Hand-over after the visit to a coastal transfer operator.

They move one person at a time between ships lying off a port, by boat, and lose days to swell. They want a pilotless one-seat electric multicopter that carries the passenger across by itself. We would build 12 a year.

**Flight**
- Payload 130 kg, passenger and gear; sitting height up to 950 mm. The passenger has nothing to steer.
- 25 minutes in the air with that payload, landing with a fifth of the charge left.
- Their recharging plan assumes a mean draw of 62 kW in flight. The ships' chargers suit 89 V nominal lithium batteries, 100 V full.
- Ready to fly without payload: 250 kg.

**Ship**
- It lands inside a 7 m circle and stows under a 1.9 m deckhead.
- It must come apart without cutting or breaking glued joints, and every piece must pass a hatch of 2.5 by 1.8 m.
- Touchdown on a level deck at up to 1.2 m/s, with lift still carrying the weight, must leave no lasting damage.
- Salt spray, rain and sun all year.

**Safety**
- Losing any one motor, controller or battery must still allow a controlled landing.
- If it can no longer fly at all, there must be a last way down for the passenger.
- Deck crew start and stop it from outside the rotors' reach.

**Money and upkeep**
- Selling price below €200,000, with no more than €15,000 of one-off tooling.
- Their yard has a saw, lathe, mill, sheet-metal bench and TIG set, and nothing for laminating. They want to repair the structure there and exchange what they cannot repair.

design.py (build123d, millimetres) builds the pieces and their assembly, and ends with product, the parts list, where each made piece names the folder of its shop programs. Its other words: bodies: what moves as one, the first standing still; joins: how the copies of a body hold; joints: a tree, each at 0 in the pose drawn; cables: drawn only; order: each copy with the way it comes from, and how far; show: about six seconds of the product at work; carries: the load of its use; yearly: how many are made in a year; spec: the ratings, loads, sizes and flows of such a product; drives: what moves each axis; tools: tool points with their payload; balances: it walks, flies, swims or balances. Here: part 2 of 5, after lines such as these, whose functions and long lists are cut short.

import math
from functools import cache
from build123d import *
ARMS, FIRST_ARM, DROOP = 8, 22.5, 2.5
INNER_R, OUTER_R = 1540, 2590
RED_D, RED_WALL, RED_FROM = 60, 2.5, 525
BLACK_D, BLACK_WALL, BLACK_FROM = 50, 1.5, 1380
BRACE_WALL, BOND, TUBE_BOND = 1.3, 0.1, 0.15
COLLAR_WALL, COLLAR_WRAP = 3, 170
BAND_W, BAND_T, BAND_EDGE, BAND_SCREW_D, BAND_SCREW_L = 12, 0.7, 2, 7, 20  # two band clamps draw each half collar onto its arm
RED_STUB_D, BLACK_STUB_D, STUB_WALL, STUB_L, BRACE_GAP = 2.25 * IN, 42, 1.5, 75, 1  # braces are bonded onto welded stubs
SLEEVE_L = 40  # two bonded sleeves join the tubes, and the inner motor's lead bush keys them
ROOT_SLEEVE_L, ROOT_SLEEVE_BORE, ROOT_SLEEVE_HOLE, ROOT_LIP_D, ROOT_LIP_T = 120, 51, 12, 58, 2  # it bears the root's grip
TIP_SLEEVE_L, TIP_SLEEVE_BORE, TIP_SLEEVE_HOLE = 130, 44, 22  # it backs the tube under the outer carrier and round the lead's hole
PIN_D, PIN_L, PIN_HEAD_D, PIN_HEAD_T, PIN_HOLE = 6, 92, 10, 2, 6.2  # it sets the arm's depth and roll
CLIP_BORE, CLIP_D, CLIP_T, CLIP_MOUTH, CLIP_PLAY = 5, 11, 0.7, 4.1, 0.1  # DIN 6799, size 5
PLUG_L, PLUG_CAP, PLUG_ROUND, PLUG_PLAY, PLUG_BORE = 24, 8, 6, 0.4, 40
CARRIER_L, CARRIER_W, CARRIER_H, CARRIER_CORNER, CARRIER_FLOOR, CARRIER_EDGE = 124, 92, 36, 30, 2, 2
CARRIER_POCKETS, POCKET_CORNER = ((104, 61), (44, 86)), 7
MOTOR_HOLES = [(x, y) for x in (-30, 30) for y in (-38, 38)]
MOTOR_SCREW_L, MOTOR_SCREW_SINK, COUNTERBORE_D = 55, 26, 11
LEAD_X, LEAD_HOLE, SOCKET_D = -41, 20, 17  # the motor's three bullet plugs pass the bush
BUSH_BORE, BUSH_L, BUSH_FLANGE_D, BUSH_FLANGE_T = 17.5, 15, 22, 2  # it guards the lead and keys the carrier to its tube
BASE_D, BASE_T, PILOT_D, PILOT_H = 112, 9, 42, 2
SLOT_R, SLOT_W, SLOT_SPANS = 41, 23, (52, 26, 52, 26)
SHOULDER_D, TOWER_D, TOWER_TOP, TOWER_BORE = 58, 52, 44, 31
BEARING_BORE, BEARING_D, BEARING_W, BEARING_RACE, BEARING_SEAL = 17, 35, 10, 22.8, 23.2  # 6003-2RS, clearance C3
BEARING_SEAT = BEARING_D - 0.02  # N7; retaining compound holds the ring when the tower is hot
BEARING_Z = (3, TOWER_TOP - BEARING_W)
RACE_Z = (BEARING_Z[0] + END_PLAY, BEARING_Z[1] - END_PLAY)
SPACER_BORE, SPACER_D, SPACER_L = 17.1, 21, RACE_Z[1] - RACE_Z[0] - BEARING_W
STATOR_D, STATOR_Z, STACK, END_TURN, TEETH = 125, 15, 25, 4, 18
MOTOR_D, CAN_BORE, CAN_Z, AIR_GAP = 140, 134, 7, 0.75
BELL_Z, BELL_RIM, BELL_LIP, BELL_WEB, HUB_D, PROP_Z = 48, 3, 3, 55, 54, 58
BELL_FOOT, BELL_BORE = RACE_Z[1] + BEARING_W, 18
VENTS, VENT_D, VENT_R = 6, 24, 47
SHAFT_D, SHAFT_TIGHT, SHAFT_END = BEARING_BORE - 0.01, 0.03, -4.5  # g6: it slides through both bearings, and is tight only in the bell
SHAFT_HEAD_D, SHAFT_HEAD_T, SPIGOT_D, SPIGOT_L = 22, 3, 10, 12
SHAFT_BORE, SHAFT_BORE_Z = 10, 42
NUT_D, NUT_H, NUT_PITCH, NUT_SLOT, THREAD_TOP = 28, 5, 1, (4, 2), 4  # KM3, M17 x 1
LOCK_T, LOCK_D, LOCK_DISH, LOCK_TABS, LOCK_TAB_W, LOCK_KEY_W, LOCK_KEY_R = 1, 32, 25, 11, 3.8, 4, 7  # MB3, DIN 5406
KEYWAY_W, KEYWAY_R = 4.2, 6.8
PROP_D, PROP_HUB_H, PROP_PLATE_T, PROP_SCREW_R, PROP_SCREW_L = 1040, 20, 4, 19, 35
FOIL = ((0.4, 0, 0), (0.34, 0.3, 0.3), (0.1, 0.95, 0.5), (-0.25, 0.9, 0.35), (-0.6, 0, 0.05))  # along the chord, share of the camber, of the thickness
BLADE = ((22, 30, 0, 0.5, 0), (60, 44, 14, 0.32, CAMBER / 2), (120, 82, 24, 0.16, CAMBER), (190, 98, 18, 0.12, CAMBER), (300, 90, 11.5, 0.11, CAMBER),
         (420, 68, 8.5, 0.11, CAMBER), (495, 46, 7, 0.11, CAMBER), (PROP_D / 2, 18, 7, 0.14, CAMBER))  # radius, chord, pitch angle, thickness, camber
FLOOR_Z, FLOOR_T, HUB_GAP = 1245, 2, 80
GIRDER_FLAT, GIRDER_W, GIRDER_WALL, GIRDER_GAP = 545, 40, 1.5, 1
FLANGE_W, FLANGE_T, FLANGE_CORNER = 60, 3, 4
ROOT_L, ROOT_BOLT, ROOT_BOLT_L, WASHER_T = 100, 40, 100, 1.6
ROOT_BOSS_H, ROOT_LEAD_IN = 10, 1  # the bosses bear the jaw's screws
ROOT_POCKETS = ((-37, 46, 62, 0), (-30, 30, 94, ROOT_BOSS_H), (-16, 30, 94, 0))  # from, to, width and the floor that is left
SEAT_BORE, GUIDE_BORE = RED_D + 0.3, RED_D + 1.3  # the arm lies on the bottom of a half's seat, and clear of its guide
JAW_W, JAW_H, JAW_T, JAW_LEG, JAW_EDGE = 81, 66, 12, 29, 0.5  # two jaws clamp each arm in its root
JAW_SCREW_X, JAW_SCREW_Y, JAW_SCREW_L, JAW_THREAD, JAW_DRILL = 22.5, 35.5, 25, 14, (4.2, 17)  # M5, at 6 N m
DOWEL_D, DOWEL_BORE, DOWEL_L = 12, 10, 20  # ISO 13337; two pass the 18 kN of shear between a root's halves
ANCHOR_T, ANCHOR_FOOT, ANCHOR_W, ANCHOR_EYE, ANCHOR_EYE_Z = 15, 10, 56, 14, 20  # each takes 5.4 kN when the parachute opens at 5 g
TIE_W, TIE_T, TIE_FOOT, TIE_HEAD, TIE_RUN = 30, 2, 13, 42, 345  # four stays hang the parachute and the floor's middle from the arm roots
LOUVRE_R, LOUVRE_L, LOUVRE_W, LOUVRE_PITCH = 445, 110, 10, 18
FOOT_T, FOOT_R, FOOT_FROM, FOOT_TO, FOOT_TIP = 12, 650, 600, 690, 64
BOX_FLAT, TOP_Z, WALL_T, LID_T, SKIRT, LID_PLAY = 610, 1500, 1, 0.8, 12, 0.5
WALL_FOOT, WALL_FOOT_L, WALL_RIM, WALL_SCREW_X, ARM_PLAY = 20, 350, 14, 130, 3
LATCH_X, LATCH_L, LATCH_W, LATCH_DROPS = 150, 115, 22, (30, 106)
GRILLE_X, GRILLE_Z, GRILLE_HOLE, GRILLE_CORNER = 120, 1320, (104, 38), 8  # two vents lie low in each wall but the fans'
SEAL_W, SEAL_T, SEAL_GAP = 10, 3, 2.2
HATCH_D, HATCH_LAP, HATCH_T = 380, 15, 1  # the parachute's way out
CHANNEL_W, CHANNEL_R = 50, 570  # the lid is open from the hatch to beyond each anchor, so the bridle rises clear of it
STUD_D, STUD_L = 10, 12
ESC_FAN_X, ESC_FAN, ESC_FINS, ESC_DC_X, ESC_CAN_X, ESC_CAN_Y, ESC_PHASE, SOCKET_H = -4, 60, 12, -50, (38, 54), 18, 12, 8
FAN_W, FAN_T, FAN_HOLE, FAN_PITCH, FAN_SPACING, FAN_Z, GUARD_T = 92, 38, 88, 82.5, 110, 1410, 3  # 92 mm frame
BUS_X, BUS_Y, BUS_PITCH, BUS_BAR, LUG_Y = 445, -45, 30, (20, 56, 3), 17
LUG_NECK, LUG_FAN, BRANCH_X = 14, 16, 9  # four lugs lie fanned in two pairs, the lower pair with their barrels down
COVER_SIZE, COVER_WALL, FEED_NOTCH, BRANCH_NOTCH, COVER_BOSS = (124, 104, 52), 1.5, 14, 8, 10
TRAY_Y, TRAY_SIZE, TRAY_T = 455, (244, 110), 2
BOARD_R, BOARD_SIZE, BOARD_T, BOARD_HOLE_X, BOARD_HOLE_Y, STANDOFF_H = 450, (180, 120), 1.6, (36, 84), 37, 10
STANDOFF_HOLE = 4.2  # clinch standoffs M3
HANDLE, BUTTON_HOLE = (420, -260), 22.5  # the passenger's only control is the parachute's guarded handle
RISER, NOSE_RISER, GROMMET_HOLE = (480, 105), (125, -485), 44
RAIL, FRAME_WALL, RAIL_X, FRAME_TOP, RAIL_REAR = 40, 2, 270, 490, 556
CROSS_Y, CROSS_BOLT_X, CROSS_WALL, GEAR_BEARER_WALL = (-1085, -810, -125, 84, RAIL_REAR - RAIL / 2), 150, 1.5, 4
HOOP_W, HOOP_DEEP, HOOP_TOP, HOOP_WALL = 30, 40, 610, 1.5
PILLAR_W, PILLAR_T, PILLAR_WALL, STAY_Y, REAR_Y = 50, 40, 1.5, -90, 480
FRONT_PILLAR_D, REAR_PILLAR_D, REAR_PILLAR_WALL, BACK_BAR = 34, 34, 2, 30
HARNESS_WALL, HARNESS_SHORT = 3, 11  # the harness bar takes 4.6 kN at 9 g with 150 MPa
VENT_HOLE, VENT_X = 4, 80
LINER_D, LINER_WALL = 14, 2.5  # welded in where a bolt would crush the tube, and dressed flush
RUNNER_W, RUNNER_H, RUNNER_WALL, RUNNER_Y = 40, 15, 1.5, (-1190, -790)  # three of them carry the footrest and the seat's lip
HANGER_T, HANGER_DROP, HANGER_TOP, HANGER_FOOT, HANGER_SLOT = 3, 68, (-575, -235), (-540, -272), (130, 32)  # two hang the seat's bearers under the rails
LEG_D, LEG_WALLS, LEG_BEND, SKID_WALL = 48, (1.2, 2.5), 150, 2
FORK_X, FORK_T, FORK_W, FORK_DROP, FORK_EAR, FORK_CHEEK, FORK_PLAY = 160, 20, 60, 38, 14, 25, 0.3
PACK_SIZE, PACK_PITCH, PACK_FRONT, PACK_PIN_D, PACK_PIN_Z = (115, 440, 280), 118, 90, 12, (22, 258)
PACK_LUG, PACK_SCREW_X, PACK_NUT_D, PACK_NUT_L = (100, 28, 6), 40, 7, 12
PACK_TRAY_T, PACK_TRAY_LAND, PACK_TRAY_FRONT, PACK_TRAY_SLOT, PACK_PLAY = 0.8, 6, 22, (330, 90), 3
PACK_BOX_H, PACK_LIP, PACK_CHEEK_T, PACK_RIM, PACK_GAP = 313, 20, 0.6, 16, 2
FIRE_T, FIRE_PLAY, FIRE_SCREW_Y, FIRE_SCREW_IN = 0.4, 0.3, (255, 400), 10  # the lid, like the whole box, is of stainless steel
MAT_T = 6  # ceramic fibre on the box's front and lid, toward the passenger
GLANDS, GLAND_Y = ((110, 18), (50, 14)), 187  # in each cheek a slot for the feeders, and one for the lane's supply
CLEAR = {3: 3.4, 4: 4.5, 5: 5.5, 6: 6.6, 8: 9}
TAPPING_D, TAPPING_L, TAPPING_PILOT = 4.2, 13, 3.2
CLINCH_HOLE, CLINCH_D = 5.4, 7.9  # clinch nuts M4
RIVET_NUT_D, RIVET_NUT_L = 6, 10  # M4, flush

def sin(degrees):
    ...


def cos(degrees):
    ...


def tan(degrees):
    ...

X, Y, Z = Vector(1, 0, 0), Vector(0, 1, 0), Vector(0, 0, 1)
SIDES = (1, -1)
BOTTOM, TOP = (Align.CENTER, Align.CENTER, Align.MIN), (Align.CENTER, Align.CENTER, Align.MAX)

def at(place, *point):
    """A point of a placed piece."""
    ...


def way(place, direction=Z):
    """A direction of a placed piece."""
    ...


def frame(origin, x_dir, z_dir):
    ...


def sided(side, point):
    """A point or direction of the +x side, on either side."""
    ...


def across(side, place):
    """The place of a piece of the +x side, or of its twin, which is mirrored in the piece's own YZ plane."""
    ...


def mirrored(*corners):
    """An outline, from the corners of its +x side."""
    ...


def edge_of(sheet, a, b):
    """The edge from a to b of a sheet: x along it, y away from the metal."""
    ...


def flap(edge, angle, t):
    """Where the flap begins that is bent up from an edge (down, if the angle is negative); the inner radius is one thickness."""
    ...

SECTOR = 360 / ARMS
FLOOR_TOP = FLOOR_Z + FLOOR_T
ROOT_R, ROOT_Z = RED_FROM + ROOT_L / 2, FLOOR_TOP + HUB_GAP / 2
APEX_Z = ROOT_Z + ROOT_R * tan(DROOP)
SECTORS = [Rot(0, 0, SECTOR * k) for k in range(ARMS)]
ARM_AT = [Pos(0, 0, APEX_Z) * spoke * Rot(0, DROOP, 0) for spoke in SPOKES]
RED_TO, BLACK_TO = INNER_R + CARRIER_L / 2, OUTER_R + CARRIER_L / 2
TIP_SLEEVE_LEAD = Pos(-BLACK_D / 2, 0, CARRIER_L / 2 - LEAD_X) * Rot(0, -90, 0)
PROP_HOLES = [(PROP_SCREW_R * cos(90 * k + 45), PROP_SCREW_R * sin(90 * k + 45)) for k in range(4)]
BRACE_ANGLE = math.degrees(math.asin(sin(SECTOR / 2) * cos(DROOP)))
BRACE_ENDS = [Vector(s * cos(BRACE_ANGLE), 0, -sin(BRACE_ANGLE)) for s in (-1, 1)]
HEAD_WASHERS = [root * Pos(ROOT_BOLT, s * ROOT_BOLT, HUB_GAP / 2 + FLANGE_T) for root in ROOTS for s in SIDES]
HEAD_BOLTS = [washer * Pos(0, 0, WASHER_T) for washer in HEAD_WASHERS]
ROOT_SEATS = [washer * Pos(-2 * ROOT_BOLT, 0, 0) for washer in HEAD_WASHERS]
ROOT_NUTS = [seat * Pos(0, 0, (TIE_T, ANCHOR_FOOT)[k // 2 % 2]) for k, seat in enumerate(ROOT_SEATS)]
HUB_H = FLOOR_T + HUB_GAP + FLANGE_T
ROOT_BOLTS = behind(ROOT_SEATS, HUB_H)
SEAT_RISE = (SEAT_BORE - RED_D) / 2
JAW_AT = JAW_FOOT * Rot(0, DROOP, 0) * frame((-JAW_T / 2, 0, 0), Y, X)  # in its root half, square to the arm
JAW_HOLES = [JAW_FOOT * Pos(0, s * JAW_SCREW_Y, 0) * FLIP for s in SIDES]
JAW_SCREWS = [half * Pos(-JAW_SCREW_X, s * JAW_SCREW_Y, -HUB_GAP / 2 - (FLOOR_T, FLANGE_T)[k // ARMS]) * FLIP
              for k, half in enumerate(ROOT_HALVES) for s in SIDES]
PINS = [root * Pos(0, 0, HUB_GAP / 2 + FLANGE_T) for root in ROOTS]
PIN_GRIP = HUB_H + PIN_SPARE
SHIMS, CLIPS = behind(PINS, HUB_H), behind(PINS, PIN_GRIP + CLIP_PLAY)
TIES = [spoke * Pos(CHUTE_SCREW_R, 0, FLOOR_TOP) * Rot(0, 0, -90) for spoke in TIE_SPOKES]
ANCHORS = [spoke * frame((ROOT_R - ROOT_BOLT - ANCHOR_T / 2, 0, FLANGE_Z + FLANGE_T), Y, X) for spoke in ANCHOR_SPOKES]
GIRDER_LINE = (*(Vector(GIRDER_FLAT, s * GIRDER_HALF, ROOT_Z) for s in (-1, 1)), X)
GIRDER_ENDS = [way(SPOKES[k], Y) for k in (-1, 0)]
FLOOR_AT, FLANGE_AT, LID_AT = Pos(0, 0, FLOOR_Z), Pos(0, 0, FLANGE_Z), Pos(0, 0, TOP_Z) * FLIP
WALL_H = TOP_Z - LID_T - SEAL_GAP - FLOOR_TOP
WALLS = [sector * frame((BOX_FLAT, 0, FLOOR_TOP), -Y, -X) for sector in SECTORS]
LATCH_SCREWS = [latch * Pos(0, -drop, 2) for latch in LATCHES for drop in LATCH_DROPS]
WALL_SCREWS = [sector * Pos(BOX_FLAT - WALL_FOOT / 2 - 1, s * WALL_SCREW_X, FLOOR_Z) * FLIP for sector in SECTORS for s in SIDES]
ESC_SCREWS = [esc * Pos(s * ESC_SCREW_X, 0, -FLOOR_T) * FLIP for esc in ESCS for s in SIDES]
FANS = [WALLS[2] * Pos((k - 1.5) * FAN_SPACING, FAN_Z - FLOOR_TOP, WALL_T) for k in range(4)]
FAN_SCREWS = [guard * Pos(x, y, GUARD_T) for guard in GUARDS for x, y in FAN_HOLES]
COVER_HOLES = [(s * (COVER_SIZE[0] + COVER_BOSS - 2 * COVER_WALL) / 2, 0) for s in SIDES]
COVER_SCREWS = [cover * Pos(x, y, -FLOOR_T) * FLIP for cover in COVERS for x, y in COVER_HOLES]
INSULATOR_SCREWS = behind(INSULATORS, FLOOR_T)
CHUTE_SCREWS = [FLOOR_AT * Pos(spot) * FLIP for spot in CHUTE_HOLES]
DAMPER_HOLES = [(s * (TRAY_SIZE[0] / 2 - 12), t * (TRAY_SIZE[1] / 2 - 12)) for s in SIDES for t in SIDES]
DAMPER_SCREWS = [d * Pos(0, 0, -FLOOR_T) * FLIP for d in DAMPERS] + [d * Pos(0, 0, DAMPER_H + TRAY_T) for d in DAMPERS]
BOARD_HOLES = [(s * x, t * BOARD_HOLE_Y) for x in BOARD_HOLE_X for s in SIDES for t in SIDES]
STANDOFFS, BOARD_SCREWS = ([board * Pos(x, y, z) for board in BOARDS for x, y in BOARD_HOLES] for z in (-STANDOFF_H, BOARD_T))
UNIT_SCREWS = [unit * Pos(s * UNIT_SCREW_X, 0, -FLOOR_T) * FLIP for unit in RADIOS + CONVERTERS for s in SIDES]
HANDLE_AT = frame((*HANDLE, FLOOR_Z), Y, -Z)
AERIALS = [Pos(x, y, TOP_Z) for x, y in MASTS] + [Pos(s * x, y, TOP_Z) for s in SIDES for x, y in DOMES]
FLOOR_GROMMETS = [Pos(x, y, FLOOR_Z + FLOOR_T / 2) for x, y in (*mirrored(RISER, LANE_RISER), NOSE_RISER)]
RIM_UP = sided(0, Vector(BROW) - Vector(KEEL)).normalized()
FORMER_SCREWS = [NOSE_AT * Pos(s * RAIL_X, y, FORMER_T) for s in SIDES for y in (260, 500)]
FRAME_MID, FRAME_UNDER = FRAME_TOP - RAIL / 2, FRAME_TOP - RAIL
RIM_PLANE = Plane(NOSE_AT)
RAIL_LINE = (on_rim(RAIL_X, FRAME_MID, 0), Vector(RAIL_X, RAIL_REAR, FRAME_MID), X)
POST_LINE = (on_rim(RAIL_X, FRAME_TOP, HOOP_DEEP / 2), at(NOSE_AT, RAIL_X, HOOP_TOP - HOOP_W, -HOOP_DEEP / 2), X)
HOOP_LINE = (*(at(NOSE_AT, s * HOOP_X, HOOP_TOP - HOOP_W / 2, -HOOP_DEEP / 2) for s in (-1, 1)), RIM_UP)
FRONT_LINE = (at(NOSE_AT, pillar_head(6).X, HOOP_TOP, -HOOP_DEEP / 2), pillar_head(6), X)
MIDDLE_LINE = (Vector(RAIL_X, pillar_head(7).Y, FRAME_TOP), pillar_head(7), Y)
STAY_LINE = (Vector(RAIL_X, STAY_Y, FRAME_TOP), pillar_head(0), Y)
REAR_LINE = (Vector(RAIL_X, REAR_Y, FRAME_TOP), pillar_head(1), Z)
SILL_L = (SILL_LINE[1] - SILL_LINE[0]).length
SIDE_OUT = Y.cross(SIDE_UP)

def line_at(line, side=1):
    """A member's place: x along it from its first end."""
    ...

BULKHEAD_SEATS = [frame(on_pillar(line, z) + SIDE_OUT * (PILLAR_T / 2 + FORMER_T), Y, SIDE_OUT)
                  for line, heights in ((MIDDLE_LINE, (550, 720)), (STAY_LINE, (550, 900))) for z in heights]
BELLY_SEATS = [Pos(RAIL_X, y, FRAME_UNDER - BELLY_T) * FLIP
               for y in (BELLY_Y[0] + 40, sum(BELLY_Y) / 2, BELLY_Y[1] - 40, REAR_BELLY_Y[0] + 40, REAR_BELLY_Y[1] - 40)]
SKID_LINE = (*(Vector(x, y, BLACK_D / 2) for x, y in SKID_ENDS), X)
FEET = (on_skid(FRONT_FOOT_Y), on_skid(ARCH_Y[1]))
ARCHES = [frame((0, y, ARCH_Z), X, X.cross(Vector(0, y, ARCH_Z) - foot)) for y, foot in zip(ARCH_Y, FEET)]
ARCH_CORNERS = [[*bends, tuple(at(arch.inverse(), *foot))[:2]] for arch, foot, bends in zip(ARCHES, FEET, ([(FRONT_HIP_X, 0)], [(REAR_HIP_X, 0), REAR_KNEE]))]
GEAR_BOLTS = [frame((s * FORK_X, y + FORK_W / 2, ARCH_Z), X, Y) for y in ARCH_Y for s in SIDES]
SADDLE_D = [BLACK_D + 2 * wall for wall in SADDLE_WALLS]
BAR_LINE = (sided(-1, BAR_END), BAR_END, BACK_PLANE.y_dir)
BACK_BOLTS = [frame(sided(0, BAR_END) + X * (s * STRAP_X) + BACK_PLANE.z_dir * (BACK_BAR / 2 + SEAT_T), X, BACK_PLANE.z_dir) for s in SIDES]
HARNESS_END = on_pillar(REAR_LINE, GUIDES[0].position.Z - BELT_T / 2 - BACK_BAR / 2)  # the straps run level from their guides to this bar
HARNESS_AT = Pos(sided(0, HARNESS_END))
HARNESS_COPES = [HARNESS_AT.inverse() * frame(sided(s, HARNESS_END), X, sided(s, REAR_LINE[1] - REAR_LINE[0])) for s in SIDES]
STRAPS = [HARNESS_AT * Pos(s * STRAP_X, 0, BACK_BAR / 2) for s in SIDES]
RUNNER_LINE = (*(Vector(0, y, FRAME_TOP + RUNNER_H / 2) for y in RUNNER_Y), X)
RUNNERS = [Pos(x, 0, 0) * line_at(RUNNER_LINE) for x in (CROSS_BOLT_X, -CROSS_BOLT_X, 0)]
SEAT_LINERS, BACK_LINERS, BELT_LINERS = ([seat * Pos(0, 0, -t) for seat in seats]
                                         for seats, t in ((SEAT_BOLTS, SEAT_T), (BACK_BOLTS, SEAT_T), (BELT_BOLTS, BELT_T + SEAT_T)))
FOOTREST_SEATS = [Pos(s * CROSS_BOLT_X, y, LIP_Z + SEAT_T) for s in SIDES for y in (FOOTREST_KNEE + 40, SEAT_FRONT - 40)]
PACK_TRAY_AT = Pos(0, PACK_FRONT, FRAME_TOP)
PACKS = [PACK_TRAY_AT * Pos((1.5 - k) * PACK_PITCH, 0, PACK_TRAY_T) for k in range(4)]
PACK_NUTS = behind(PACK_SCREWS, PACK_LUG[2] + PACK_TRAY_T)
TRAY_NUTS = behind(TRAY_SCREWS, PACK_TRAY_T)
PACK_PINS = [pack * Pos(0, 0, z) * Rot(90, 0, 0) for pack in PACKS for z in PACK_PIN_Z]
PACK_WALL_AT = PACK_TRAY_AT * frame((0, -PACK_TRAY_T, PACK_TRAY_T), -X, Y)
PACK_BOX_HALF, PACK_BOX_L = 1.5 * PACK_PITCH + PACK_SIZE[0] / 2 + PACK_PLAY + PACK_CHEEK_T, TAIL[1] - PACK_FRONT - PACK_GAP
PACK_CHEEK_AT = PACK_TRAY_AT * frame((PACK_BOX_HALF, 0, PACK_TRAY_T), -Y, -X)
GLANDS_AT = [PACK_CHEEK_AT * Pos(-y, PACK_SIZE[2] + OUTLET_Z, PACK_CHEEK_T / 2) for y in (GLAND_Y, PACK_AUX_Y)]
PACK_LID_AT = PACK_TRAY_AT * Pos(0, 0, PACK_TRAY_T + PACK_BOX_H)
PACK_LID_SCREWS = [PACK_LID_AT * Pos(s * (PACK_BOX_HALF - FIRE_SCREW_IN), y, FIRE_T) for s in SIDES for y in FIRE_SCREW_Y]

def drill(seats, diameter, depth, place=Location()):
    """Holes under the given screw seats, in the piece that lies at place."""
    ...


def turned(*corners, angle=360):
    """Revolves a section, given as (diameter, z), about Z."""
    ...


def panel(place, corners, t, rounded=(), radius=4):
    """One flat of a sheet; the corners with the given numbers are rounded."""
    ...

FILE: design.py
def bend(edge, width, angle, t):
    """The bend along an edge; gives the place of its flap."""
    section = Face(Wire.make_polygon([at(edge, x, 0, z) for x, z in ((0, 0), (width, 0), (width, t), (0, t))]))
    add(Solid.revolve(section, abs(angle), Axis(at(edge, 0, 0, 2 * t if angle > 0 else -t), way(edge, X) * math.copysign(1, angle))))
    return flap(edge, angle, t)


def flange(edge, width, angle, t, height):
    """A bend with a plain flap."""
    place = bend(edge, width, angle, t)
    panel(place, ((0, 0), (width, 0), (width, height), (0, height)), t, (2, 3))
    return place


def tube(diameter, wall, start, end):
    with BuildSketch(Plane.YZ.offset(start)) as section:
        Circle(diameter / 2)
        Circle(diameter / 2 - wall, mode=Mode.SUBTRACT)
    extrude(section.sketch, end - start)


def member(line, section, wall, first, last, side=1):
    """A tube along a line, round (d) or square (w, h), sawn to the faces with the normals first and last."""
    length, back = (line[1] - line[0]).length, line_at(line, side).inverse()
    if isinstance(section, tuple):
        with BuildSketch(Plane.YZ.offset(-100)) as box:
            Rectangle(*section)
            Rectangle(*(size - 2 * wall for size in section), mode=Mode.SUBTRACT)
        extrude(box.sketch, length + 200)
    else:
        tube(section, wall, -100, length + 100)
    for x, normal, keep in ((0, first, Keep.TOP), (length, last, Keep.BOTTOM)):
        normal = way(back, sided(side, normal))
        split(bisect_by=Plane((x, 0, 0), z_dir=normal * math.copysign(1, normal.X)), keep=keep)


def vent(x, depth):
    """Lets the air out of a tube that is welded shut."""
    with Locations(Pos(x, 0, depth / 2)):
        Hole(VENT_HOLE / 2, 6)


# The drive
@cache
def make_motor_base():
    lower, upper = BEARING_Z[0] + BEARING_W, BEARING_Z[1]
    with BuildPart() as base:
        turned((BEARING_D + 1, -PILOT_H), (PILOT_D - 1, -PILOT_H), (PILOT_D, 0.5 - PILOT_H), (PILOT_D, 0), (BASE_D - 1, 0), (BASE_D, 0.5), (BASE_D, BASE_T),
               (SHOULDER_D, BASE_T), (SHOULDER_D, STATOR_Z), (TOWER_D - BOND, STATOR_Z), (TOWER_D - BOND, TOWER_TOP - 1), (TOWER_D - BOND - 2, TOWER_TOP),
               (BEARING_D + 1, TOWER_TOP), (BEARING_SEAT, TOWER_TOP - 0.5), (BEARING_SEAT, upper), (TOWER_BORE, upper), (TOWER_BORE, lower),
               (BEARING_SEAT, lower), (BEARING_SEAT, 0.5 - PILOT_H))
        with Locations(*MOTOR_HOLES):
            Hole(3, BASE_T)
        with BuildSketch():
            for k, span in enumerate(SLOT_SPANS):
                SlotArc(Edge.make_circle(SLOT_R, start_angle=90 * k - span / 2, end_angle=90 * k + span / 2), SLOT_W)  # for lightness and the lead
        extrude(amount=BASE_T, mode=Mode.SUBTRACT)
    return base.part


@cache
def make_stator():
    with BuildPart() as stator:
        with BuildSketch(Plane.XY.offset(STATOR_Z)):
            Circle(STATOR_D / 2)
            Circle(TOWER_D / 2, mode=Mode.SUBTRACT)
        extrude(amount=STACK)
        with Locations((0, 0, STATOR_Z + STACK / 2)), PolarLocations(47, TEETH):
            Box(24, 11, STACK + 2 * END_TURN)
        with Locations((LEAD_X, 0, STATOR_Z - END_TURN)):
            Cylinder(SOCKET_D / 2, SOCKET_H, align=TOP)
    return stator.part


@cache
def make_magnet_ring():
    bore = STATOR_D + 2 * AIR_GAP
    with BuildPart() as ring:
        turned((CAN_BORE, CAN_Z), (MOTOR_D - 1, CAN_Z), (MOTOR_D, CAN_Z + 0.5), (MOTOR_D, BELL_Z), (CAN_BORE, BELL_Z),
               (CAN_BORE, STATOR_Z + STACK), (bore, STATOR_Z + STACK), (bore, STATOR_Z), (CAN_BORE, STATOR_Z))
    return ring.part


@cache
def make_bell():
    bore, lip, seat = BELL_BORE, BELL_Z - BELL_LIP, PROP_Z - SHAFT_HEAD_T - 0.2
    with BuildPart() as bell:
        turned((bore, BELL_FOOT), (SHAFT_HEAD_D, BELL_FOOT), (SHAFT_HEAD_D, lip + 1), (HUB_D, lip + 1), (HUB_D, BELL_Z),
               (CAN_BORE - 8, BELL_Z), (CAN_BORE - 8, lip),
               (CAN_BORE - BOND - 1, lip), (CAN_BORE - BOND, lip + 0.5), (CAN_BORE - BOND, BELL_Z), (MOTOR_D, BELL_Z), (MOTOR_D, BELL_Z + BELL_RIM - 1),
               (MOTOR_D - 2, BELL_Z + BELL_RIM),
               (HUB_D + 6, BELL_WEB), (HUB_D, PROP_Z), (SHAFT_HEAD_D + 0.4, PROP_Z), (SHAFT_HEAD_D + 0.4, seat), (bore + 1, seat), (bore, seat - 0.5))
        with Locations((0, 0, PROP_Z)):
            with PolarLocations(VENT_R, VENTS):
                Hole(VENT_D / 2)
            with Locations(*PROP_HOLES):
                Hole(2.5)
    return bell.part


@cache
def make_rotor_shaft():
    seat, head, spigot = BELL_BORE + SHAFT_TIGHT, PROP_Z - SHAFT_HEAD_T - 0.2, SPIGOT_D - 0.04
    with BuildPart() as shaft:
        turned((0, SHAFT_BORE_Z + 3), (SHAFT_BORE, SHAFT_BORE_Z), (SHAFT_BORE, SHAFT_END), (SHAFT_D - 1.4, SHAFT_END), (SHAFT_D, SHAFT_END + 0.7),
               (SHAFT_D, TOWER_TOP + 0.5), (seat, TOWER_TOP + 1.5), (seat, head), (SHAFT_HEAD_D, head), (SHAFT_HEAD_D, head + SHAFT_HEAD_T),
               (spigot, head + SHAFT_HEAD_T), (spigot, PROP_Z + SPIGOT_L - 1), (spigot - 2, PROP_Z + SPIGOT_L), (0, PROP_Z + SPIGOT_L))
        with BuildSketch(Plane.YZ.offset(KEYWAY_R)), Locations((0, SHAFT_END)):
            SlotCenterToCenter(2 * (RACE_Z[0] - SHAFT_END), KEYWAY_W, rotation=90)
        extrude(amount=SHAFT_D, mode=Mode.SUBTRACT)
    return shaft.part


@cache
def make_bearing_spacer():
    with BuildPart() as spacer:
        bush(SPACER_BORE, SPACER_D, SPACER_L)
    return spacer.part


@cache
def make_ring(bore, outside, width, edge=0):
    """A bearing's ring, or any plain bought ring."""
    with BuildPart() as ring:
        Cylinder(outside / 2, width, align=BOTTOM)
        Hole(bore / 2)
        if edge:
            chamfer(ring.edges().filter_by(GeomType.CIRCLE), edge)
    return ring.part


@cache
def make_shaft_nut():
    """It bears through its lock washer on the inner ring only, and is turned by a socket that enters its four slots."""
    width, depth = NUT_SLOT
    with BuildPart() as nut:
        turned((BEARING_BORE, 0), (BEARING_RACE, 0), (NUT_D, -1.5), (NUT_D, -NUT_H), (BEARING_BORE, -NUT_H))
        with PolarLocations(NUT_D / 2, 4):
            Box(2 * depth, width, NUT_H, align=TOP, mode=Mode.SUBTRACT)
    return nut.part


@cache
def make_lock_washer():
    """Its inner tab lies in the shaft's keyway; once the nut is tight, an outer one is bent into one of its slots."""
    dish, floor = (LOCK_D - BEARING_RACE) / 2 * tan(LOCK_DISH), NUT_D / 2 - NUT_SLOT[1]
    with BuildPart() as washer:
        turned((BEARING_BORE, 0), (BEARING_RACE, 0), (LOCK_D, -dish), (LOCK_D, -dish - LOCK_T), (BEARING_RACE, -LOCK_T), (BEARING_BORE, -LOCK_T))
        with BuildSketch():
            Circle(floor)
            with PolarLocations(0, LOCK_TABS):
                Rectangle(LOCK_D, LOCK_TAB_W, align=(Align.MIN, Align.CENTER))
            with Locations((floor + LOCK_T, 0)):
                Rectangle(LOCK_D, LOCK_TAB_W, align=(Align.MIN, Align.CENTER), mode=Mode.SUBTRACT)
        extrude(amount=-NUT_H, mode=Mode.INTERSECT)
        with Locations((floor, 0, -LOCK_T)):
            Box(LOCK_T, LOCK_TAB_W, NUT_H - 2 * LOCK_T, align=(Align.MIN, Align.CENTER, Align.MAX))
        with Locations((LOCK_KEY_R, 0, 0)):
            Box(BEARING_BORE / 2 - LOCK_KEY_R, LOCK_KEY_W, LOCK_T, align=(Align.MIN, Align.CENTER, Align.MAX))
    return washer.part


@cache
def make_propeller(hand):
    with BuildPart() as blade:
        for radius, chord, pitch, thick, camber in BLADE:
            with BuildSketch(Plane(Pos(radius, 0, 0) * Rot(hand * pitch, 0, 0) * Plane.YZ.location)):
                with BuildLine():
                    upper, lower = (Spline(*((hand * u * chord, (rise * camber + s * half * thick) * chord) for u, rise, half in FOIL)) for s in SIDES)
                    Line(upper @ 1, lower @ 1)
                make_face()
        loft()
    with BuildPart() as propeller:
        Cylinder(HUB_D / 2 + 4, PROP_HUB_H)
        with PolarLocations(0, 2):
            add(blade.part)
        Hole(SPIGOT_D / 2, PROP_HUB_H)
        with Locations(*PROP_HOLES):
            Hole(CLEAR[5] / 2, PROP_HUB_H)
    return propeller.part


@cache
def make_propeller_plate():
    with BuildPart() as plate:
        Cylinder(HUB_D / 2 + 1, PROP_PLATE_T, align=BOTTOM)
        Hole(SPIGOT_D / 2)
        with Locations(*PROP_HOLES):
            Hole(CLEAR[5] / 2)
    return plate.part


# The arms
@cache
def cross_pocket(sizes):
    with BuildSketch() as pocket:
        for length, width in sizes:
            RectangleRounded(length, width, POCKET_CORNER)
    return pocket.sketch


@cache
def make_carrier(arm_d):
    with BuildPart() as carrier:
        with BuildSketch():
            RectangleRounded(CARRIER_L, CARRIER_W, CARRIER_CORNER)
        extrude(amount=CARRIER_H)
        chamfer(carrier.edges().group_by(Axis.Z)[-1], CARRIER_EDGE)
        extrude(cross_pocket(CARRIER_POCKETS), CARRIER_H - CARRIER_FLOOR, mode=Mode.SUBTRACT)
        Cylinder(arm_d / 2 + TUBE_BOND, 2 * CARRIER_L, rotation=(0, 90, 0), mode=Mode.SUBTRACT)
        with Locations((0, 0, CARRIER_H)):
            Hole(PILOT_D / 2 + 0.1, CARRIER_FLOOR)
            with Locations((LEAD_X, 0)):
                Hole(LEAD_HOLE / 2, CARRIER_FLOOR)
            with Locations(*MOTOR_HOLES):
                CounterBoreHole(CLEAR[6] / 2, COUNTERBORE_D / 2, MOTOR_SCREW_SINK)
    return carrier.part


@cache
def make_lead_bush():
    shank = LEAD_HOLE - 2 * BOND
    with BuildPart() as guard:
        turned((BUSH_BORE, -BUSH_L), (shank - 1, -BUSH_L), (shank, 0.5 - BUSH_L), (shank, 0), (BUSH_FLANGE_D, 0), (BUSH_FLANGE_D, BUSH_FLANGE_T),
               (BUSH_BORE, BUSH_FLANGE_T))
    return guard.part


def lead_holes(radius, lead_at):
    """One hole for each motor's lead: (x, 1 above or -1 below)."""
    with Locations(*((x + LEAD_X, 0, side * radius) for x, side in lead_at)):
        Hole(LEAD_HOLE / 2, 10)


@cache
def make_inner_arm():
    with BuildPart() as arm:
        tube(RED_D, RED_WALL, RED_FROM, RED_TO)
        chamfer(arm.faces().sort_by(Axis.X)[0].outer_wire().edges(), ROOT_LEAD_IN)
        lead_holes(RED_D / 2, [(INNER_R, 1)])
        drill(PINS[:1], PIN_HOLE, HUB_H, ARM_AT[0])
    return arm.part


@cache
def make_outer_arm():
    with BuildPart() as arm:
        tube(BLACK_D, BLACK_WALL, BLACK_FROM, BLACK_TO)
        lead_holes(BLACK_D / 2, [(INNER_R, 1), (OUTER_R, -1)])
    return arm.part


def bush(bore, outside, length):
    """A thin ring along Z with a lead-in at each mouth."""
    turned((bore + 1, 0), (outside - 1, 0), (outside, 0.5), (outside, length - 0.5), (outside - 1, length), (bore + 1, length),
           (bore, length - 0.5), (bore, 0.5))


@cache
def make_arm_sleeve():
    with BuildPart() as sleeve:
        bush(BLACK_D + 2 * TUBE_BOND, RED_D - 2 * RED_WALL - 2 * TUBE_BOND, SLEEVE_L)
    return sleeve.part


@cache
def make_root_sleeve():
    """Its lip stops on the tube's end and leads the arm into its root; the pin passes with 3 mm to spare."""
    shank, bore = RED_D - 2 * RED_WALL - 2 * TUBE_BOND, ROOT_SLEEVE_BORE
    with BuildPart() as sleeve:
        turned((bore + 2, -ROOT_LIP_T), (ROOT_LIP_D - 2, -ROOT_LIP_T), (ROOT_LIP_D, 1 - ROOT_LIP_T), (ROOT_LIP_D, 0), (shank, 0),
               (shank, ROOT_SLEEVE_L - 0.5), (shank - 1, ROOT_SLEEVE_L), (bore + 1, ROOT_SLEEVE_L), (bore, ROOT_SLEEVE_L - 0.5), (bore, 1 - ROOT_LIP_T))
        with Locations(Pos(0, 0, ROOT_L / 2) * Rot(0, 90, 0)):
            Hole(ROOT_SLEEVE_HOLE / 2, RED_D)
    return sleeve.part


@cache
def make_tip_sleeve():
    with BuildPart() as sleeve:
        shank, bore, length = BLACK_D - 2 * BLACK_WALL - 2 * TUBE_BOND, TIP_SLEEVE_BORE, TIP_SLEEVE_L
        turned((bore + 1, 0), (shank, 0), (shank, length - 0.5), (shank - 1, length), (bore + 1, length), (bore, length - 0.5), (bore, 0.5))
        drill([TIP_SLEEVE_LEAD], TIP_SLEEVE_HOLE, BLACK_D / 4)
    return sleeve.part


@cache
def make_arm_pin():
    far, near = PIN_GRIP + CLIP_PLAY + CLIP_T, PIN_GRIP
    with BuildPart() as pin:
        turned((0, -PIN_L), (PIN_D - 3, -PIN_L), (PIN_D, 2 - PIN_L), (PIN_D, -far), (CLIP_BORE, -far), (CLIP_BORE, -near), (PIN_D, -near), (PIN_D, 0),
               (PIN_HEAD_D, 0), (PIN_HEAD_D, PIN_HEAD_T), (0, PIN_HEAD_T))
    return pin.part


@cache
def make_pin_clip():
    with BuildPart() as clip:
        with BuildSketch():
            Circle(CLIP_D / 2)
            Circle(CLIP_BORE / 2, mode=Mode.SUBTRACT)
            Rectangle(CLIP_D, CLIP_MOUTH, align=(Align.MIN, Align.CENTER), mode=Mode.SUBTRACT)
        extrude(amount=CLIP_T)
    return clip.part


@cache
def make_collar(tube_d, length, wall=COLLAR_WALL, wrap=COLLAR_WRAP):
    """Rolled sheet that lies over a tube along X."""
    with BuildPart() as collar:
        with BuildSketch(Plane(Rot(-wrap / 2, 0, 0) * Plane.XZ.location)), Locations((0, (tube_d + wall) / 2)):
            Rectangle(length, wall)
        revolve(axis=Axis.X, revolution_arc=wrap)
    return collar.part


def band_screw_at(arm_d):
    return Rot(90, 0, 0) * Pos(0, -(arm_d + BAND_SCREW_D) / 2 - BAND_T - 0.1, BAND_SCREW_L / 2)


@cache
def make_band_screw():
    with BuildPart() as screw:
        with BuildSketch():
            RegularPolygon(BAND_SCREW_D / 2, 6, major_radius=False)
        extrude(amount=5)
        Cylinder(BAND_SCREW_D / 2, BAND_SCREW_L, align=TOP)
    return screw.part


@cache
def make_band_clamp(arm_d):
    """The band, drawn tight, with the pressed housing of its worm screw, which is wire-locked."""
    low, high = arm_d / 2, arm_d / 2 + COLLAR_WALL
    leaves = COLLAR_WRAP / 2 + math.degrees(math.acos(low / high))
    edges, tangents = ([(s * radius * sin(angle), radius * cos(angle)) for s in SIDES] for radius, angle in ((high, COLLAR_WRAP / 2), (low, leaves)))
    with BuildPart() as clamp:
        with BuildSketch(Plane.YZ, mode=Mode.PRIVATE) as loop:
            with BuildLine():
                ThreePointArc(edges[0], (0, high), edges[1])
                ThreePointArc(tangents[0], (0, -low), tangents[1])
                for edge, tangent in zip(edges, tangents):
                    Line(edge, tangent)
            make_face()
        extrude(offset(loop.sketch, BAND_T, mode=Mode.PRIVATE), BAND_W / 2, both=True)
        with Locations(band_screw_at(arm_d)):
            Cylinder(BAND_SCREW_D / 2 + BAND_T, BAND_SCREW_L, align=TOP)
            Hole(BAND_SCREW_D / 2, BAND_SCREW_L)
        extrude(loop.sketch, BAND_W, both=True, mode=Mode.SUBTRACT)
    return clamp.part


@cache
def make_brace_stub(diameter, arm_d):
    with BuildPart() as stub:
        tube(diameter, STUB_WALL, -STUB_L, 0)
        with Locations(Rot(0, BRACE_ANGLE, 0)):
            Hole(arm_d / 2 + COLLAR_WALL, 100)
    return stub.part


@cache
def make_brace(diameter, length):
    with BuildPart() as brace:
        tube(diameter, BRACE_WALL, -length, length)
        for s, normal in zip((-1, 1), BRACE_ENDS):
            split(bisect_by=Plane((s * length / 2, 0, 0), z_dir=normal), keep=Keep.BOTTOM)
    return brace.part


@cache
def make_tube_plug(bore):
    shank = bore - PLUG_PLAY
    with BuildPart() as plug:
        turned((0, 0), (PLUG_BORE, 0), (PLUG_BORE, -PLUG_L), (shank - 2, -PLUG_L), (shank, 1 - PLUG_L), (shank, 0), (BLACK_D, 0),
               (BLACK_D, PLUG_CAP), (0, PLUG_CAP))
        fillet(plug.edges().group_by(Axis.Z)[-1], PLUG_ROUND)
    return plug.part


@cache
def make_arm_root():
    """The lower half; turned over, it is the upper one. The halves meet face to face, so their four bolts clamp only metal.
    Each has a seat where the thrust presses the arm, the lower one inboard and the upper one outboard, and a guide at its other end."""
    with BuildPart() as root:
        Box(ROOT_L, ROOT_L, HUB_GAP / 2, align=TOP)
        for bore, through in ((SEAT_BORE, True), (GUIDE_BORE, False)):
            with BuildSketch(Plane(Rot(0, DROOP, 0) * Plane.YZ.location)), Locations((0, SEAT_RISE + bore / 2)):
                SlotOverall(2 * bore, bore, rotation=90)
            extrude(amount=ROOT_L, both=through, mode=Mode.SUBTRACT)
        rims = root.faces().filter_by(Plane.YZ).edges().filter_by(Axis.Y, reverse=True)
        chamfer(rims.filter_by_position(Axis.Y, -ROOT_BOLT, ROOT_BOLT), ROOT_LEAD_IN)
        for first, last, width, floor in ROOT_POCKETS:
            with BuildSketch(), Locations(((first + last) / 2, 0)):
                RectangleRounded(last - first, width, POCKET_CORNER)
            extrude(amount=floor - HUB_GAP / 2, mode=Mode.SUBTRACT)
        with GridLocations(2 * ROOT_BOLT, 2 * ROOT_BOLT, 2, 2):
            CounterBoreHole(CLEAR[8] / 2, DOWEL_D / 2, DOWEL_L / 2)
        drill(JAW_HOLES, CLEAR[5], HUB_GAP / 2)
    return root.part


@cache
def jaw_outline(leg):
    with BuildSketch() as outline:
        SlotOverall(2 * JAW_H, JAW_W, rotation=90)
        SlotCenterToCenter(2 * leg, SEAT_BORE, rotation=90, mode=Mode.SUBTRACT)
        Rectangle(JAW_W, JAW_H, align=(Align.CENTER, Align.MIN), mode=Mode.INTERSECT)
    return outline.sketch


@cache
def make_root_jaw():
    """A stirrup that lies free in the root's pocket. Two screws draw it onto the arm, and the arm into a half's seat; its feet stay clear of the bosses."""
    with BuildPart() as jaw:
        extrude(jaw_outline(JAW_LEG), JAW_T)
        rims = jaw.edges().filter_by(Plane.XY).filter_by_position(Axis.X, -JAW_SCREW_Y, JAW_SCREW_Y)
        chamfer(rims.filter_by_position(Axis.Y, 1, JAW_H - 1), JAW_EDGE)
        drill(JAW_HOLES, *JAW_DRILL, JAW_AT)
        drill(JAW_HOLES, 5, JAW_THREAD, JAW_AT)
    return jaw.part

# The hub and its box
@cache
def make_hub_floor():
    with BuildPart() as floor:
        with BuildSketch():
            RegularPolygon(BOX_FLAT, ARMS, major_radius=False, rotation=FIRST_ARM)
            with PolarLocations(LOUVRE_R, ARMS, FIRST_ARM), GridLocations(1, LOUVRE_PITCH, 1, 3):
                SlotOverall(LOUVRE_L, LOUVRE_W, mode=Mode.SUBTRACT)  # the fans' air and any water leave here; too narrow for a finger
        extrude(amount=FLOOR_T)
        drill(HEAD_BOLTS + ROOT_BOLTS + CHUTE_SCREWS + INSULATOR_SCREWS, CLEAR[8], 2 * HUB_GAP, FLOOR_AT)
        drill(CLIPS, PIN_HOLE, 5, FLOOR_AT)
        drill(JAW_SCREWS[:2 * ARMS], CLEAR[5], 5, FLOOR_AT)
        drill(WALL_SCREWS + ESC_SCREWS + COVER_SCREWS + DAMPER_SCREWS[:4] + UNIT_SCREWS, CLEAR[4], 5, FLOOR_AT)
        drill(STANDOFFS, STANDOFF_HOLE, 5, FLOOR_AT)
        drill([HANDLE_AT], BUTTON_HOLE, 5, FLOOR_AT)
        drill(FLOOR_GROMMETS, GROMMET_HOLE, 5, FLOOR_AT)
    return floor.part


@cache
def make_hub_girder():
    with BuildPart() as girder:
        member(GIRDER_LINE, (GIRDER_W, HUB_GAP), GIRDER_WALL, *GIRDER_ENDS)
    return girder.part


@cache
def make_hub_ring():
    with BuildPart() as ring:
        with BuildSketch() as outline:
            RegularPolygon(GIRDER_FLAT + FLANGE_W / 2, ARMS, major_radius=False, rotation=FIRST_ARM)
            RegularPolygon(GIRDER_FLAT - FLANGE_W / 2, ARMS, major_radius=False, rotation=FIRST_ARM, mode=Mode.SUBTRACT)
            with PolarLocations(ROOT_R, ARMS, FIRST_ARM):
                Rectangle(ROOT_L + 4, ROOT_L + 4)
            fillet(outline.vertices(), FLANGE_CORNER)
        extrude(amount=FLANGE_T)
        drill(HEAD_WASHERS + ROOT_SEATS, CLEAR[8], 5, FLANGE_AT)
        drill(PINS, PIN_HOLE, 5, FLANGE_AT)
        drill(JAW_SCREWS[2 * ARMS:], CLEAR[5], 5, FLANGE_AT)
    return ring.part


@cache
def make_bridle_anchor():
    """It stands on edge on both inner bolts of an arm root."""
    foot = ROOT_L / 2
    with BuildPart() as anchor:
        with BuildSketch() as outline:
            Polygon((-foot, 0), (foot, 0), (foot, ANCHOR_FOOT), (ANCHOR_W / 2, ANCHOR_FOOT), (ANCHOR_EYE, 2 * ANCHOR_EYE_Z), (-ANCHOR_EYE, 2 * ANCHOR_EYE_Z),
                    (-ANCHOR_W / 2, ANCHOR_FOOT), (-foot, ANCHOR_FOOT), align=None)
            fillet(outline.vertices().filter_by(lambda corner: abs(corner.X) < foot), 5)
            with Locations((0, ANCHOR_EYE_Z)):
                Circle(ANCHOR_EYE / 2, mode=Mode.SUBTRACT)
        extrude(amount=ANCHOR_T)
        drill(ROOT_NUTS[2:4], CLEAR[8], 2 * ANCHOR_FOOT, ANCHORS[0])
    return anchor.part


@cache
def make_parachute_stay():
    """Its foot lies under a post, its head under the nuts of an arm root."""
    rise, half, wide = HUB_GAP + FLANGE_T, TIE_W / 2, ROOT_L / 2 + 2
    angle = math.degrees(math.atan2(rise, TIE_RUN))
    length = (rise - 3 * TIE_T * (1 - cos(angle))) / sin(angle)
    head = ((half, 0), (half, 5), (wide, 5), (wide, TIE_HEAD - 14), (TIE_W, TIE_HEAD))
    with BuildPart() as stay:
        panel(Pos(), ((-half, -half), (half, -half), (half, TIE_FOOT), (-half, TIE_FOOT)), TIE_T, (0, 1))
        slope = bend(Pos(-half, TIE_FOOT, 0), TIE_W, angle, TIE_T)
        panel(slope, ((0, 0), (TIE_W, 0), (TIE_W, length), (0, length)), TIE_T)
        top = bend(slope * Pos(0, length, 0), TIE_W, -angle, TIE_T) * Pos(half, 0, 0)
        panel(top, mirrored(*head), TIE_T, range(1, 9))
        drill(CHUTE_SCREWS[:1] + ROOT_NUTS[:2], CLEAR[8], 6, TIES[0])
    return stay.part


@cache
def make_box_wall(latched=False, fans=False):
    half, low, high = (BOX_FLAT - WALL_T) * tan(SECTOR / 2), 2 * WALL_T, WALL_H - 2 * WALL_T
    notch = (RED_D / 2 + ARM_PLAY) / cos(SECTOR / 2)
    axis = APEX_Z - BOX_FLAT / cos(SECTOR / 2) * tan(DROOP) - FLOOR_TOP
    with BuildPart() as wall:
        with BuildSketch():
            Polygon((-half, low), (half, low), (half, high), (-half, high), align=None)
            with Locations(*((s * half, axis - notch) for s in SIDES)):
                SlotOverall(4 * notch, 2 * notch, rotation=90, mode=Mode.SUBTRACT)
        extrude(amount=WALL_T)
        flange(edge_of(Pos(), (WALL_FOOT_L / 2, low), (-WALL_FOOT_L / 2, low)), WALL_FOOT_L, 90, WALL_T, WALL_FOOT - low)
        flange(Pos(WALL_RIM - half, high, 0), 2 * (half - WALL_RIM), 90, WALL_T, WALL_RIM - low)
        drill(WALL_SCREWS[:2], CLINCH_HOLE, 6, WALLS[0])
        if latched:
            drill(LATCH_SCREWS[:4], CLINCH_HOLE, 6, WALLS[0])
        if fans:
            drill(FANS, FAN_HOLE, 3, WALLS[2])
            drill(FAN_SCREWS, CLEAR[4], 6, WALLS[2])
        else:
            with BuildSketch(), Locations(*((s * GRILLE_X, GRILLE_Z - FLOOR_TOP) for s in SIDES)):
                RectangleRounded(*GRILLE_HOLE, GRILLE_CORNER)
            extrude(amount=WALL_T, mode=Mode.SUBTRACT)
    return wall.part


@cache
def hatch_outline(lap, turn=1):
    """The parachute's opening with its four channels, so much larger all round."""
    with BuildSketch() as outline:
        Circle(HATCH_D / 2 + lap)
        with PolarLocations(0, len(ANCHORS), turn * (FIRST_ARM + SECTOR)):
            Rectangle(CHANNEL_R + lap, CHANNEL_W + 2 * lap, align=(Align.MIN, Align.CENTER))
        fillet([corner for corner in outline.vertices() if abs(corner.Y) > 1], CHANNEL_W / 2 - 5)
    return outline.sketch


@cache
def make_lid():
    flat = BOX_FLAT + LID_PLAY - LID_T
    width = 2 * flat * tan(SECTOR / 2) - 6
    with BuildPart() as lid:
        with BuildSketch():
            RegularPolygon(flat, ARMS, major_radius=False, rotation=FIRST_ARM)
            add(hatch_outline(0, -1), mode=Mode.SUBTRACT)
        extrude(amount=LID_T)
        for sector in SECTORS:
            flange(sector * Pos(-width / 2, flat, 0), width, 90, LID_T, SKIRT - 2 * LID_T)
        drill(AERIALS, STUD_D + 0.5, 5, LID_AT)
    return lid.part


@cache
def make_hatch():
    with BuildPart() as hatch:
        extrude(hatch_outline(HATCH_LAP), HATCH_T)
    return hatch.part


@cache
def make_lid_seal():
    flat = BOX_FLAT - 3 * WALL_T
    with BuildPart() as seal:
        with BuildSketch():
            RegularPolygon(flat, ARMS, major_radius=False, rotation=FIRST_ARM)
            RegularPolygon(flat - SEAL_W, ARMS, major_radius=False, rotation=FIRST_ARM, mode=Mode.SUBTRACT)
        extrude(amount=SEAL_T)
    return seal.part


@cache
def make_latch():
    # Base, lever and hook are one piece, shut
    clear = LID_PLAY + LID_T + 0.3
    with BuildPart() as latch:
        with BuildSketch(Plane.YZ):
            Polygon((-LATCH_L, 0), (-SKIRT - 4, 0), (-SKIRT - 2, clear), (0, clear), (0, -10), (2, -10), (2, clear + 2),
                    (-SKIRT - 4, clear + 2), (-SKIRT - 8, 2),
                    (-38, 2), (-44, 13), (-80, 11), (-98, 5), (-98, 2), (-LATCH_L, 2), align=None)
        extrude(amount=LATCH_W / 2, both=True)
        with Locations(*((0, -drop, 2) for drop in LATCH_DROPS)):
            Hole(CLEAR[4] / 2, 3)
    return latch.part


@cache
def make_bus_bar():
    """The pack's feeder is bolted to one end, the leads of four controllers to the other."""
    with BuildPart() as bar:
        with BuildSketch():
            RectangleRounded(*BUS_BAR[:2], 4)
            with GridLocations(1, 2 * LUG_Y, 1, 2):
                Circle(CLEAR[8] / 2, mode=Mode.SUBTRACT)
        extrude(amount=BUS_BAR[2])
    return bar.part


@cache
def make_bus_cover():
    """One cell for each bar; the leads pass notches, so it lifts off once its screws are out."""
    width, length, height = COVER_SIZE
    with BuildPart() as cover:
        with BuildSketch():
            RectangleRounded(width, length, 3)
            with Locations(*COVER_HOLES):
                RectangleRounded(COVER_BOSS, COVER_BOSS, 1)
        extrude(amount=height)
        with GridLocations(BUS_PITCH, 1, 4, 1):
            Box(BUS_PITCH - COVER_WALL, length - 2 * COVER_WALL, height - COVER_WALL, align=BOTTOM, mode=Mode.SUBTRACT)
            for x, s, notch in ((0, 1, FEED_NOTCH), (BRANCH_X, -1, BRANCH_NOTCH), (-BRANCH_X, -1, BRANCH_NOTCH)):
                with Locations((x, s * length / 2)):
                    Box(notch, 4 * COVER_WALL, height - 2 * COVER_WALL, align=BOTTOM, mode=Mode.SUBTRACT)
        with Locations(*COVER_HOLES):
            Hole(TAPPING_PILOT / 2, TAPPING_L + 2)
    return cover.part


@cache
def make_avionics_tray():
    with BuildPart() as tray:
        with BuildSketch():
            RectangleRounded(*TRAY_SIZE, 10)
            with Locations(*DAMPER_HOLES):
                Circle(CLEAR[4] / 2, mode=Mode.SUBTRACT)
        extrude(amount=TRAY_T)
    return tray.part


@cache
def make_interlock_board():
    with BuildPart() as board:
        with BuildSketch():
            Rectangle(*BOARD_SIZE)
            with Locations(*BOARD_HOLES):
                Circle(1.6, mode=Mode.SUBTRACT)
        extrude(amount=BOARD_T)
    return board.part


# The pod frame
@cache
def make_rail():
    with BuildPart() as rail:
        member(RAIL_LINE, (RAIL, RAIL), FRAME_WALL, RIM_PLANE.z_dir, Y)
        drill(BELLY_SEATS, RIVET_NUT_D, 6, line_at(RAIL_LINE))
    return rail.part


@cache
def make_cross_member(wall=CROSS_WALL, liners=(), packs=False):
    with BuildPart() as cross:
        with BuildSketch(Plane.YZ):
            Rectangle(RAIL, RAIL)
            Rectangle(RAIL - 2 * wall, RAIL - 2 * wall, mode=Mode.SUBTRACT)
        extrude(amount=RAIL_X - RAIL / 2, both=True)
        if packs:
            drill(PACK_NUTS, PACK_NUT_D, 6, Pos(0, CROSS_Y[-1], FRAME_MID))
        else:
            vent(VENT_X, RAIL)
        if liners:
            with Locations(*((x, 0) for x in liners)):
                Hole(LINER_D / 2)
    return cross.part


@cache
def make_seat_hanger():
    with BuildPart() as hanger:
        panel(Pos(), (*((y, -HANGER_DROP) for y in HANGER_FOOT), *((y, 0) for y in HANGER_TOP[::-1])), HANGER_T, (0, 1), 10)
        with BuildSketch(), Locations((sum(HANGER_FOOT) / 2, -HANGER_DROP / 2)):
            SlotOverall(*HANGER_SLOT)
        extrude(amount=HANGER_T, mode=Mode.SUBTRACT)
    return hanger.part


@cache
def make_runner(side):
    with BuildPart() as runner:
        member(RUNNER_LINE, (RUNNER_W, RUNNER_H), RUNNER_WALL, Y, Y)
        if side:
            drill(SEAT_LINERS[:1], LINER_D, 2 * RUNNER_H, RUNNERS[0])
            drill(FOOTREST_SEATS[:2], RIVET_NUT_D, 6, RUNNERS[0])
    return runner.part


@cache
def make_liner(length):
    with BuildPart() as liner:
        tube(LINER_D, LINER_WALL, 0, length)
    return liner.part


@cache
def make_hoop_post():
    with BuildPart() as post:
        member(POST_LINE, (HOOP_W, HOOP_DEEP), HOOP_WALL, Z, RIM_UP)
        drill(FORMER_SCREWS[:2], RIVET_NUT_D, 6, line_at(POST_LINE))
    return post.part


@cache
def make_hoop_bar():
    with BuildPart() as bar:
        member(HOOP_LINE, (HOOP_W, HOOP_DEEP), HOOP_WALL, X, X)
    return bar.part


@cache
def make_front_pillar():
    with BuildPart() as pillar:
        member(FRONT_LINE, FRONT_PILLAR_D, PILLAR_WALL, RIM_UP, Z)
        vent(VENT_X, FRONT_PILLAR_D)
    return pillar.part


@cache
def make_side_pillar(stay, side=1):
    line = STAY_LINE if stay else MIDDLE_LINE
    with BuildPart() as pillar:
        member(line, (PILLAR_W, PILLAR_T), PILLAR_WALL, Z, Z, side)
        drill([across(side, seat) for seat in BULKHEAD_SEATS[2 * stay:2 * stay + 2]], RIVET_NUT_D, 6, line_at(line, side))
    return pillar.part


@cache
def make_rear_pillar():
    with BuildPart() as pillar:
        member(REAR_LINE, REAR_PILLAR_D, REAR_PILLAR_WALL, Z, Z)
        vent(VENT_X, REAR_PILLAR_D)
    return pillar.part


@cache
def make_back_bar():
    with BuildPart() as bar:
        member(BAR_LINE, (BACK_BAR, BACK_BAR), FRAME_WALL, sided(-1, SIDE_OUT), SIDE_OUT)
        drill(BACK_BOLTS, LINER_D, 2 * BACK_BAR, line_at(BAR_LINE))
    return bar.part


@cache
def make_harness_bar():
    with BuildPart() as bar:
        with BuildSketch(Plane.YZ):
            Rectangle(BACK_BAR, BACK_BAR)
            Rectangle(BACK_BAR - 2 * HARNESS_WALL, BACK_BAR - 2 * HARNESS_WALL, mode=Mode.SUBTRACT)
        extrude(amount=HARNESS_END.X - HARNESS_SHORT, both=True)
        drill(HARNESS_COPES, REAR_PILLAR_D, BACK_BAR)
        drill(STRAPS, LINER_D, 2 * BACK_BAR, HARNESS_AT)
    return bar.part


@cache
def make_sill():
    with BuildPart() as sill:
        tube(BLACK_D, SKID_WALL, 0, SILL_L)
    return sill.part


@cache
def make_pillar_head():
    with BuildPart() as head:
        panel(Pos(), ((FOOT_FROM - FOOT_R, -ROOT_L / 2 - 2), (-20, -ROOT_L / 2 - 2), (FOOT_TO - FOOT_R, -FOOT_TIP / 2), (FOOT_TO - FOOT_R, FOOT_TIP / 2),
                      (-20, ROOT_L / 2 + 2), (FOOT_FROM - FOOT_R, ROOT_L / 2 + 2)), FOOT_T, range(6), 8)
        with Locations(*((ROOT_R + ROOT_BOLT - FOOT_R, s * ROOT_BOLT) for s in SIDES)):
            Hole(4)
    return head.part


@cache
def make_pack_tray():
    half, front = RAIL_X - RAIL / 2 - PACK_TRAY_LAND, PACK_TRAY_FRONT
    with BuildPart() as tray:
        with BuildSketch():
            with Locations((0, -front)):
                RectangleRounded(2 * half, front + PACK_SIZE[1] + PACK_LUG[1], 4, align=(Align.CENTER, Align.MIN))
            with Locations(*((pack.position.X, sum(CROSS_Y[3:]) / 2 - PACK_FRONT) for pack in PACKS)):
                SlotOverall(*PACK_TRAY_SLOT, rotation=90, mode=Mode.SUBTRACT)
        extrude(amount=PACK_TRAY_T)
        drill(PACK_NUTS + TRAY_NUTS, CLEAR[5], 6, PACK_TRAY_AT)
    return tray.part


@cache
def make_pack_wall():
    """It parts the packs from the cabin and takes two pins of each; its lip holds the lid's front edge down."""
    t, half = PACK_TRAY_T, PACK_BOX_HALF
    height = PACK_BOX_H + FIRE_T + FIRE_PLAY - t
    with BuildPart() as wall:
        panel(Pos(), mirrored((half, 0), (half, height)), t)
        flange(Pos(-half, height, 0), 2 * half, 90, t, PACK_LIP)
        drill(PACK_PINS, PACK_PIN_D + 0.5, 5, PACK_WALL_AT)
    return wall.part


@cache
def make_pack_cheek(side):
    """It braces the wall, guides the packs in and shuts the box as far as the tail; the lid slides on its rim."""
    height = PACK_BOX_H - 2 * PACK_CHEEK_T
    with BuildPart() as cheek:
        panel(Pos(), ((-PACK_BOX_L, 0), (0, 0), (0, height), (-PACK_BOX_L, height)), PACK_CHEEK_T, (0,), 10)
        flange(Pos(-PACK_BOX_L, height, 0), PACK_BOX_L - PACK_GAP, 90, PACK_CHEEK_T, PACK_RIM)
        drill(PACK_LID_SCREWS[:2], RIVET_NUT_D, 3, PACK_CHEEK_AT)
        for slot, place in zip(GLANDS, GLANDS_AT):
            with BuildSketch(Plane(PACK_CHEEK_AT.inverse() * place)):
                SlotOverall(*slot)
            extrude(amount=PACK_CHEEK_T, both=True, mode=Mode.SUBTRACT)
        if side < 0:
            mirror(about=Plane.YZ, mode=Mode.REPLACE)
    return cheek.part


@cache
def make_pack_lid():
    """It shuts the packs and their plugs off from the passenger, and sheds what drips from the hub."""
    rear, inner = PACK_BOX_L - 2 * FIRE_T, PACK_BOX_HALF - 2 * PACK_CHEEK_T - PACK_RIM - PACK_GAP
    with BuildPart() as lid:
        panel(Pos(), mirrored((PACK_BOX_HALF, PACK_GAP), (PACK_BOX_HALF, rear)), FIRE_T, range(4))
        flange(Pos(-inner, rear, 0), 2 * inner, -90, FIRE_T, PACK_LIP)
        drill(PACK_LID_SCREWS, CLEAR[4], 3, PACK_LID_AT)
    return lid.part


@cache
def make_pack_wall_mat():
    """It wraps the wall's lip, and slants where the seat's back passes. The packs' pins, once they are of steel, hold it up if its adhesive burns."""
    top, lip = PACK_BOX_H + FIRE_T + FIRE_PLAY + PACK_TRAY_T, 2 * PACK_TRAY_T + PACK_LIP
    with BuildPart() as mat:
        with BuildSketch(Plane.YZ):
            Polygon((0, 0), (0, -MAT_T), (top, -MAT_T), (top + MAT_T, 0), (top + MAT_T, lip), (top, lip), (top, 0), align=None)
        extrude(amount=PACK_BOX_HALF, both=True)
        drill(PACK_PINS, PACK_PIN_D + 0.5, 2 * MAT_T, PACK_WALL_AT)
    return mat.part


@cache
def make_pack_lid_mat():
    """It begins behind the wall's lip and lies between the lid's screws."""
    half = PACK_BOX_HALF - 2 * FIRE_SCREW_IN
    with BuildPart() as mat:
        panel(Pos(0, 0, FIRE_T), mirrored((half, PACK_LIP + 4), (half, PACK_BOX_L - PACK_LIP)), MAT_T)
    return mat.part


# The landing gear
def arch_path(k):
    right = ARCH_CORNERS[k]
    return [(-x, y) for x, y in right[::-1]] + right


@cache
def arch_body(k, diameter):
    with BuildPart() as body:
        with BuildLine() as path:
            FilletPolyline(*arch_path(k), radius=LEG_BEND)
        for edge in path.edges():
            with BuildSketch(Plane(edge @ 0, x_dir=Z, z_dir=edge % 0)):
                Circle(diameter / 2)
            if edge.geom_type == GeomType.LINE:
                extrude(amount=edge.length)
            else:
                revolve(axis=Axis(edge.arc_center, (edge % 0).cross(edge % 1)), revolution_arc=math.degrees(edge.length / LEG_BEND))
    return body.part


@cache
def make_arch(k):
    with BuildPart() as arch:
        add(arch_body(k, LEG_D))
        add(arch_body(k, LEG_D - 2 * LEG_WALLS[k]), mode=Mode.SUBTRACT)
        drill([frame(sided(s, FEET[k]), Z, sided(s, SKID_LINE[1] - SKID_LINE[0])) for s in SIDES], SADDLE_D[k], 80, ARCHES[k])
        drill(GEAR_BOLTS[2 * k:2 * k + 2], CLEAR[8], FORK_W, ARCHES[k])
    return arch.part
